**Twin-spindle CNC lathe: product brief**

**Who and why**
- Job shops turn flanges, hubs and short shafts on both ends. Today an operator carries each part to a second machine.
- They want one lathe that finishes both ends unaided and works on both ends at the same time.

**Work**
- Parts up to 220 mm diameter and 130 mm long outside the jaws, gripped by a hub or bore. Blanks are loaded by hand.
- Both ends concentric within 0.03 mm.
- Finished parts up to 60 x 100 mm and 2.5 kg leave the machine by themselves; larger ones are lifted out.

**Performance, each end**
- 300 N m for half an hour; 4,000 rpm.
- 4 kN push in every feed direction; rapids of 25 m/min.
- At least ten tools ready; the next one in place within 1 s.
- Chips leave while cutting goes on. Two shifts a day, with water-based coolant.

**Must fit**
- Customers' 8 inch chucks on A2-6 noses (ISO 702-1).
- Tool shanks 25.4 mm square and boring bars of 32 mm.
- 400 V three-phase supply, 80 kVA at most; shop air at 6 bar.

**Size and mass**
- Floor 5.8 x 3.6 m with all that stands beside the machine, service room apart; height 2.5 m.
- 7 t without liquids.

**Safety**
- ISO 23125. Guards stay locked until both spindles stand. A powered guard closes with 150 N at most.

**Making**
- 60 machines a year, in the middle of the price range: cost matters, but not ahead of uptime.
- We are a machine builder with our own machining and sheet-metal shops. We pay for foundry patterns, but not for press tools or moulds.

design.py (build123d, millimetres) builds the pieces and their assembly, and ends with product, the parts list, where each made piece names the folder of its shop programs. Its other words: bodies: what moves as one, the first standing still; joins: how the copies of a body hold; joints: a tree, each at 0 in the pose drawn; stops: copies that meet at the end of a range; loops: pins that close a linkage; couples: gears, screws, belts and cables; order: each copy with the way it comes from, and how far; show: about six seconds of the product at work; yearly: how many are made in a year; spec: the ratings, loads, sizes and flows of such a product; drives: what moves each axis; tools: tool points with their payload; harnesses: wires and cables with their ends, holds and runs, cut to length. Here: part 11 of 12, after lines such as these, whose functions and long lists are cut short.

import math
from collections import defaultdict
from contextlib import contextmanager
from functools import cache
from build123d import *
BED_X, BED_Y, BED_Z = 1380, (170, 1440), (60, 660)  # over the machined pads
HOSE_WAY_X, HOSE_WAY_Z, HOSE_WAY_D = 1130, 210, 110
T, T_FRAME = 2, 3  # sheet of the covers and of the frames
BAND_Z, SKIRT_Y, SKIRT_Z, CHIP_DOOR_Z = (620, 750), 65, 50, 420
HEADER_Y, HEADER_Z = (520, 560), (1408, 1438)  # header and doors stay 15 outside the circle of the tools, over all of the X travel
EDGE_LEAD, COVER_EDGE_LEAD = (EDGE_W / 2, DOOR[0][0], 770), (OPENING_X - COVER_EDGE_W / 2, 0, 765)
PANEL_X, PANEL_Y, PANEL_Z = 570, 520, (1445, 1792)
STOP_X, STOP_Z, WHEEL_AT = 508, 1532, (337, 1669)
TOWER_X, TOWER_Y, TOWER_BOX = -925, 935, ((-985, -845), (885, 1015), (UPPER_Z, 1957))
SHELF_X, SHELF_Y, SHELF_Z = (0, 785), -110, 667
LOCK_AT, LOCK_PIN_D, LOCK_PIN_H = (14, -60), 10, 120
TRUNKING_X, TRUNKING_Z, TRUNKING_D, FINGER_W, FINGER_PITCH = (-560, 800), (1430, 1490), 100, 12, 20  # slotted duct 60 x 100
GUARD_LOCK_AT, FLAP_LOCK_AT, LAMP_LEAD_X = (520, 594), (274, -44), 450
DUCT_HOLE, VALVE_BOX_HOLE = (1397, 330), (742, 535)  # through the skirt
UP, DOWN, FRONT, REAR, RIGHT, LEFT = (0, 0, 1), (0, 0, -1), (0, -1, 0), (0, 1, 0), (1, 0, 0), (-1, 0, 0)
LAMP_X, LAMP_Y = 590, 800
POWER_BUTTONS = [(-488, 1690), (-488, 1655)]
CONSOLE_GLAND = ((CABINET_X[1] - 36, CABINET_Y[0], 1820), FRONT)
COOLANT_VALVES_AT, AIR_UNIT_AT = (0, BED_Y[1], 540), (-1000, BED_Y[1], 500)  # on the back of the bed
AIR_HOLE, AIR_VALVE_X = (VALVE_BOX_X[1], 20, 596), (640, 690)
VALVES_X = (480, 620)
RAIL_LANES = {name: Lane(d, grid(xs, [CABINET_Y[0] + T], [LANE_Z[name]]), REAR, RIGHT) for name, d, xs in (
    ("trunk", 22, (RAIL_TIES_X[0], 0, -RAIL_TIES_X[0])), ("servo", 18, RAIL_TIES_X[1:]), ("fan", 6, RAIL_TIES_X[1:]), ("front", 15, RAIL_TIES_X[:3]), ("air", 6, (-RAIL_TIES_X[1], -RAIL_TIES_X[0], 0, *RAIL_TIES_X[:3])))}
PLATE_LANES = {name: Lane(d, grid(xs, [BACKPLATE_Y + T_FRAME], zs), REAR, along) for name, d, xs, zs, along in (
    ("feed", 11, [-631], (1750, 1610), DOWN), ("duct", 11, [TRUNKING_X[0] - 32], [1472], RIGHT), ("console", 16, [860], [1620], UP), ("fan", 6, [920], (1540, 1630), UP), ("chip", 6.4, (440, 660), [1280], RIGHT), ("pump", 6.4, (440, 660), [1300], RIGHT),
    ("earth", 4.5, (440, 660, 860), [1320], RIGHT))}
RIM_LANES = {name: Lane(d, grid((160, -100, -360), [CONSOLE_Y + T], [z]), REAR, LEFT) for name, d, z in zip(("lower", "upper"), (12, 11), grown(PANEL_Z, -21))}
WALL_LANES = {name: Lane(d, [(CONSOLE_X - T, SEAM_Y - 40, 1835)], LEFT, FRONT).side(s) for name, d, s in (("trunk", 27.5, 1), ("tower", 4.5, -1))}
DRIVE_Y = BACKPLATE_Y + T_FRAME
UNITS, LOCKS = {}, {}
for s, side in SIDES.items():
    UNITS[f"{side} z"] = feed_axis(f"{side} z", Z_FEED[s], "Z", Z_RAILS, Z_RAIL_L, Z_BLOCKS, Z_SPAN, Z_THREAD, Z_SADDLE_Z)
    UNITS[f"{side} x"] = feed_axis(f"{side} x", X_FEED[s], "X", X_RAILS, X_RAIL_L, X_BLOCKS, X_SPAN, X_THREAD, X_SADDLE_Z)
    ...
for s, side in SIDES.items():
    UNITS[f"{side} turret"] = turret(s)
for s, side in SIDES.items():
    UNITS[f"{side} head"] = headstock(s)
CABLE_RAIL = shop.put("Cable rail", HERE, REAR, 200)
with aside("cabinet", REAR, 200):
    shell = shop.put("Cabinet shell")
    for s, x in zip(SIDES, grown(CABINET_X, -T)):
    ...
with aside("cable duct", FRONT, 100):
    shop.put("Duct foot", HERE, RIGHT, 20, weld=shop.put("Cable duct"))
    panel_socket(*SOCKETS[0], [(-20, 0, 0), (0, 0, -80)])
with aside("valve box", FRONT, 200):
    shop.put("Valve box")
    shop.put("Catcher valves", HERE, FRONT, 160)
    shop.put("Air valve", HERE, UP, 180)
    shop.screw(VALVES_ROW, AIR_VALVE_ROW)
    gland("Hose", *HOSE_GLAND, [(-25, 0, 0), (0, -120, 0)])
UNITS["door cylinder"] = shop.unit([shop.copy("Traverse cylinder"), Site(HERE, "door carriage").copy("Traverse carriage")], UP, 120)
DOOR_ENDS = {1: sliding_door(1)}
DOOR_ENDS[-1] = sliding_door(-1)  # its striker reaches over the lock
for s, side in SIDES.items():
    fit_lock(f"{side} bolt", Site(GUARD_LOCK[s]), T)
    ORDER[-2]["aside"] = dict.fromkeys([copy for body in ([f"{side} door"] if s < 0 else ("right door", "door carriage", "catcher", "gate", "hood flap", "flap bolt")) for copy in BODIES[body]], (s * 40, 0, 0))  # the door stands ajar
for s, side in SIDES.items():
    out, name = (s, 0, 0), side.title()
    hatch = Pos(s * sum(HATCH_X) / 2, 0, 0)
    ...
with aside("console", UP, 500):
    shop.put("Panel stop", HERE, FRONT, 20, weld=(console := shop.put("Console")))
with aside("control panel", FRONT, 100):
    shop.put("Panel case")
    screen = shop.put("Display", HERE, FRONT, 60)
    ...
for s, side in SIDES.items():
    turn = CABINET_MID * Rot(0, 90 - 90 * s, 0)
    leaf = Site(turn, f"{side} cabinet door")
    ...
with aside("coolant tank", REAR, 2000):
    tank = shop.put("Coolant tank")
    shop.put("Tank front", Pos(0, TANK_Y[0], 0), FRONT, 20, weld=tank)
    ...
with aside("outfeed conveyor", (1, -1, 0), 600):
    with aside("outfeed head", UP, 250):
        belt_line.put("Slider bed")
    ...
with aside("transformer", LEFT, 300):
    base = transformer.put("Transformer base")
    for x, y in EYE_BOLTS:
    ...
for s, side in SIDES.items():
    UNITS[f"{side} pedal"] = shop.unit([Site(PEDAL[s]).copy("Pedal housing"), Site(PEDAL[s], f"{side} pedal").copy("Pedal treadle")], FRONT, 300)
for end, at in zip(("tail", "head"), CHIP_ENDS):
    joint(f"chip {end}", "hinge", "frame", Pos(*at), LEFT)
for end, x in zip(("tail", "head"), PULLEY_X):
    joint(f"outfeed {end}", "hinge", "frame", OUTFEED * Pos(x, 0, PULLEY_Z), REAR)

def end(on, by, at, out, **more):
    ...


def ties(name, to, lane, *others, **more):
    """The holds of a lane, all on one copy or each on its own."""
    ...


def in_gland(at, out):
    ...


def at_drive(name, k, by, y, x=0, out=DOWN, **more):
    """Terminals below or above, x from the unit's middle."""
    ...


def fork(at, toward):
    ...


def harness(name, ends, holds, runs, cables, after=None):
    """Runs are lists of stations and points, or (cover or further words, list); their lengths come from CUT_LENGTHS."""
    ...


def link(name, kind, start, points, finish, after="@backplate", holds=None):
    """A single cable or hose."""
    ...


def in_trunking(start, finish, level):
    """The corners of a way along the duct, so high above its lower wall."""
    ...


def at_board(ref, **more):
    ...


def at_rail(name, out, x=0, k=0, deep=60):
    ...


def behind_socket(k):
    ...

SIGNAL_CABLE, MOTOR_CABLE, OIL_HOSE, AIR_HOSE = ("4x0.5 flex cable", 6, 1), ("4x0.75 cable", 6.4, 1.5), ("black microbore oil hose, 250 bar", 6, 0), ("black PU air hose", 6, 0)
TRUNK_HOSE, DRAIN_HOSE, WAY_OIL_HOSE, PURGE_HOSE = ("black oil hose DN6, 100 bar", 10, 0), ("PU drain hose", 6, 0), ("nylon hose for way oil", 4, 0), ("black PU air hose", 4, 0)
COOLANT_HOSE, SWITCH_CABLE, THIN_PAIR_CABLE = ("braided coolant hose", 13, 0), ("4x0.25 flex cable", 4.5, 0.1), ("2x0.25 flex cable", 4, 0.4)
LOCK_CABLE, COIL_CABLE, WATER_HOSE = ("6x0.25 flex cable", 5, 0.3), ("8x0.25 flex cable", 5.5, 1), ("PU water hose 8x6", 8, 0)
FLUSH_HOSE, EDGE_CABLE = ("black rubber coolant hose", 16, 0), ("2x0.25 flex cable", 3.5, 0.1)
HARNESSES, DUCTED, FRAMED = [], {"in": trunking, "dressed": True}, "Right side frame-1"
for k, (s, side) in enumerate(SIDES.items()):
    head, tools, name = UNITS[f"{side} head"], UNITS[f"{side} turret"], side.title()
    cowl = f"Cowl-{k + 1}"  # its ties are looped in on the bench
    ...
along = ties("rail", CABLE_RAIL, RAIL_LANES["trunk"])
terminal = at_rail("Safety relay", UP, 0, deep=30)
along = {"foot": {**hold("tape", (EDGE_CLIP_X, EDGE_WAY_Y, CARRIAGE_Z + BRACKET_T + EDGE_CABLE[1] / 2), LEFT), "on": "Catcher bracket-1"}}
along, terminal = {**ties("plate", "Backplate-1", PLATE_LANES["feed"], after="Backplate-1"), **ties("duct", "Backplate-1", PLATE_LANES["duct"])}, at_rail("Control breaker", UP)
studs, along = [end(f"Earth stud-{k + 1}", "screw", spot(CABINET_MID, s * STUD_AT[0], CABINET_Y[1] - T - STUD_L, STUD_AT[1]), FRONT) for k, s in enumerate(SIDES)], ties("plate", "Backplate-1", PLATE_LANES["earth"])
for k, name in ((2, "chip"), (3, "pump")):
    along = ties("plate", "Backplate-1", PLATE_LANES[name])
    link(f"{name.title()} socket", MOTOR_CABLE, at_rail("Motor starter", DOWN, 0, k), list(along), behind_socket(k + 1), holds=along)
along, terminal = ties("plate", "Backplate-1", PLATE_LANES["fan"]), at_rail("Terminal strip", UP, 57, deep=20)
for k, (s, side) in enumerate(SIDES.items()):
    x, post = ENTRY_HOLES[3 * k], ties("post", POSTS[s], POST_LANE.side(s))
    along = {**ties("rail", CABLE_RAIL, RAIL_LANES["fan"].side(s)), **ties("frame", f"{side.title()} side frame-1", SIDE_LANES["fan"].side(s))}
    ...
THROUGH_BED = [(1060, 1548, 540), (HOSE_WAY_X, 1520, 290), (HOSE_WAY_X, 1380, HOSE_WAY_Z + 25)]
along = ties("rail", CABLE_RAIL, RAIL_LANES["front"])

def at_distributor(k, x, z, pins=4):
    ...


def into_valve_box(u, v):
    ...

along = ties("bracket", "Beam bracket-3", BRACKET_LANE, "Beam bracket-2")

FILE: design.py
link("Left distributor", SWITCH_CABLE, at_distributor(1, -14, 250), list(along), at_distributor(0, 14, 250), "@door beam", along)
link("Catcher coils", COIL_CABLE, at_distributor(1, 14, 250, 8), [*into_valve_box(0, 0), (735, 10, 530), (690, -16, 524)], end("Catcher valves-1", "screw", (VALVES_X[1], -16, 522), RIGHT), "@valve box")
link("Door coils", SWITCH_CABLE, at_distributor(1, -14, 225), [*into_valve_box(-8, -8), (745, 20, 500)], end("Air valve-1", "screw", (AIR_VALVE_X[1], 12, 470), RIGHT), "@valve box")
link("Cover edge", EDGE_CABLE, at_distributor(1, 14, 225), [(925, 90, 420), (930, 85, 600), (920, 66, BAND_Z[0] + 4), (905, 40, BAND_Z[0] - 4), (880, -6, BAND_Z[0] - 6), (870, -10, 700), (835, -14, 758)], end("Cover edge-1", "lead", COVER_EDGE_LEAD, FRONT), "@right slope cover")
for n, name in enumerate(("Catcher oil", "Catcher return")):
    link(name, OIL_HOSE, end("Gauge block-1", "fitting", (1050, BED_Y[0] - 15, 420 - 30 * n), LEFT), [*into_valve_box(8, -8 * n), (715, -25, 500 - 20 * n)], end("Catcher valves-1", "fitting", (VALVES_X[1], -22, 495 - 20 * n), RIGHT), "@valve box")
along = ties("rail", CABLE_RAIL, RAIL_LANES["air"])
link("Door air", AIR_HOSE, end("Air unit-1", "fitting", Vector(AIR_UNIT_AT) + Vector(55, 48, -10), RIGHT), [(-800, 1538, 520), *along, *THROUGH_BED, (HOSE_WAY_X - 15, 230, HOSE_WAY_Z + 20), (1050, 115, 270), *into_valve_box(0, 8)],
     end("Air valve-1", "fitting", (AIR_VALVE_X[1], 10, 545), RIGHT), "@valve box", along)
link("Door lock hose", PURGE_HOSE, end("Air valve-1", "fitting", (AIR_VALVE_X[1], 28, 522), RIGHT, after="@valve box"), [(VALVE_BOX_HOLE[0] - 8, SKIRT_Y, VALVE_BOX_HOLE[1]), (690, 100, 520), (600, 77, 500), (250, 77, 430), (150, 70, 378), (100, 30, 372), (35, -45, 430)],
     end("Door lock-1", "fitting", (*LOCK_AT, SHELF_Z - 128), DOWN), "Door lock-1")
link("Outfeed box", ("4x0.5 flex cable", 5, 0.4), behind_socket(1), [], behind_socket(2), "@outfeed box")

# in the console
PANEL_BACK = PANEL_Y + 38
terminal = end("Terminal strip-1", "D-sub 50", at_rail("Terminal strip", UP, -40)["at"], UP, fitted_in_place=True)
control = at_drive("Control unit", 0, "D-sub 15", 1615, -10, fitted_in_place=True)
along, way_out = ties("rim", console, RIM_LANES["upper"]), (TRUNKING_X[1] - 160, DRIVE_Y + 40, TRUNKING_Z[0] + 30)
harness("Console", {"board": at_board("J1", fitted_in_place=True), "terminal": terminal, "control": control, "display": end("Display-1", "D-sub 15", (-310, PANEL_Y + 45, 1640), REAR, fitted_in_place=True),
                    "tower plug": at_board("J2"), "tower": end("Tower body-1", "lead", (TOWER_X, TOWER_Y, TOWER_BOX[2][1] - 14), DOWN)},
        {"duct": fork(way_out, Vector(way_out) + Vector(RIGHT)), **ties("plate", "Backplate-1", PLATE_LANES["console"]), "gland": in_gland(*CONSOLE_GLAND), **ties("right wall", console, WALL_LANES["trunk"]),
         "console": fork((470, 780, 1790), (400, 700, 1770)), **along, **ties("left wall", console, WALL_LANES["tower"])},
        [*[(DUCTED, [name, in_trunking(start["at"], way_out, level)[0], "duct"]) for name, start, level in (("terminal", terminal, 50), ("control", control, 36))],
         ("ties", ["duct", (825, 1570, 1470), "plate 1", (900, 1680, 1790), "gland"]), ("conduit 20", ["gland", (960, 1360, 1835), (640, 1220, 1840), "right wall 1", "console"]),
         ["console", "board"], ["tower plug", "console"], ("ties", ["console", "rim 1", "rim 2"]), ["rim 2", (-260, 680, 1720), "display"], ["rim 2", "rim 3", (-570, 700, 1810), "left wall 1", (-660, 1150, 1835), (-880, 1020, 1830), "tower"]],
        [(("50x0.14 flex cable", 10.5, 0.8), "board", "terminal"), (("15x0.25 screened cable", 6.5, 1.3), "control", "display"), (SWITCH_CABLE, "tower plug", "tower")], "@control panel")
lines = {"lamp": ("J3", THIN_PAIR_CABLE, end("Work lamp-1", "screw", (-LAMP_LEAD_X, LAMP_Y, HEADER_Z[1] - T), UP)),
         "guard lock": ("J5", LOCK_CABLE, end(LOCKS["left bolt"][1][0], "M12 8", (-GUARD_LOCK_AT[0], GUARD_LOCK_AT[1], HEADER_Z[1] + 10), UP)),
         "stop": ("J7", SWITCH_CABLE, end("Stop button-2", "screw", (-STOP_X, PANEL_BACK, STOP_Z), REAR)),
         **{name: (ref, THIN_PAIR_CABLE, end(button, "solder", (x, PANEL_BACK, z), REAR)) for name, ref, button, (x, z) in zip(("on", "off"), ("J10", "J11"), UNITS["power buttons"], POWER_BUTTONS)}}
along = ties("rim", console, RIM_LANES["lower"])
harness("Console left", {**{f"{line} plug": at_board(ref) for line, (ref, _, _) in lines.items()}, **{line: finish for line, (_, _, finish) in lines.items()}}, {"fork": fork((265, 610, 1500), along["rim 1"]["at"]), **along},
        [*[[f"{line} plug", "fork"] for line in lines], ("spiral", ["fork", *along]), *[["rim 3", line] for line in lines]], [(kind, f"{line} plug", line) for line, (_, kind, _) in lines.items()], "@control panel")
link("Keyboard", ("USB cable", 4, 0.5), end("Keyboard-1", "USB-B", (-80, PANEL_Y + 25, 1560), REAR), [], end("Display-1", "USB-A", (-210, PANEL_Y + 45, 1560), REAR), "Switch board-1")
for name, ref, kind, finish, after in (
        ("Right lamp", "J4", THIN_PAIR_CABLE, end("Work lamp-2", "screw", (LAMP_LEAD_X, LAMP_Y, HEADER_Z[1] - T), UP), "@control panel"),
        ("Right guard lock", "J6", LOCK_CABLE, end(LOCKS["right bolt"][1][0], "M12 8", (GUARD_LOCK_AT[0], GUARD_LOCK_AT[1], HEADER_Z[1] + 10), UP), "@control panel"),
        ("Right stop", "J8", SWITCH_CABLE, end("Stop button-3", "screw", (STOP_X, PANEL_BACK - T, STOP_Z), REAR), "Switch board-1"),
        ("Handwheel", "J9", SWITCH_CABLE, end("Handwheel-1", "screw", (WHEEL_AT[0], PANEL_BACK - T, WHEEL_AT[1]), REAR), "Switch board-1")):
    link(name, kind, at_board(ref), [], finish, after)
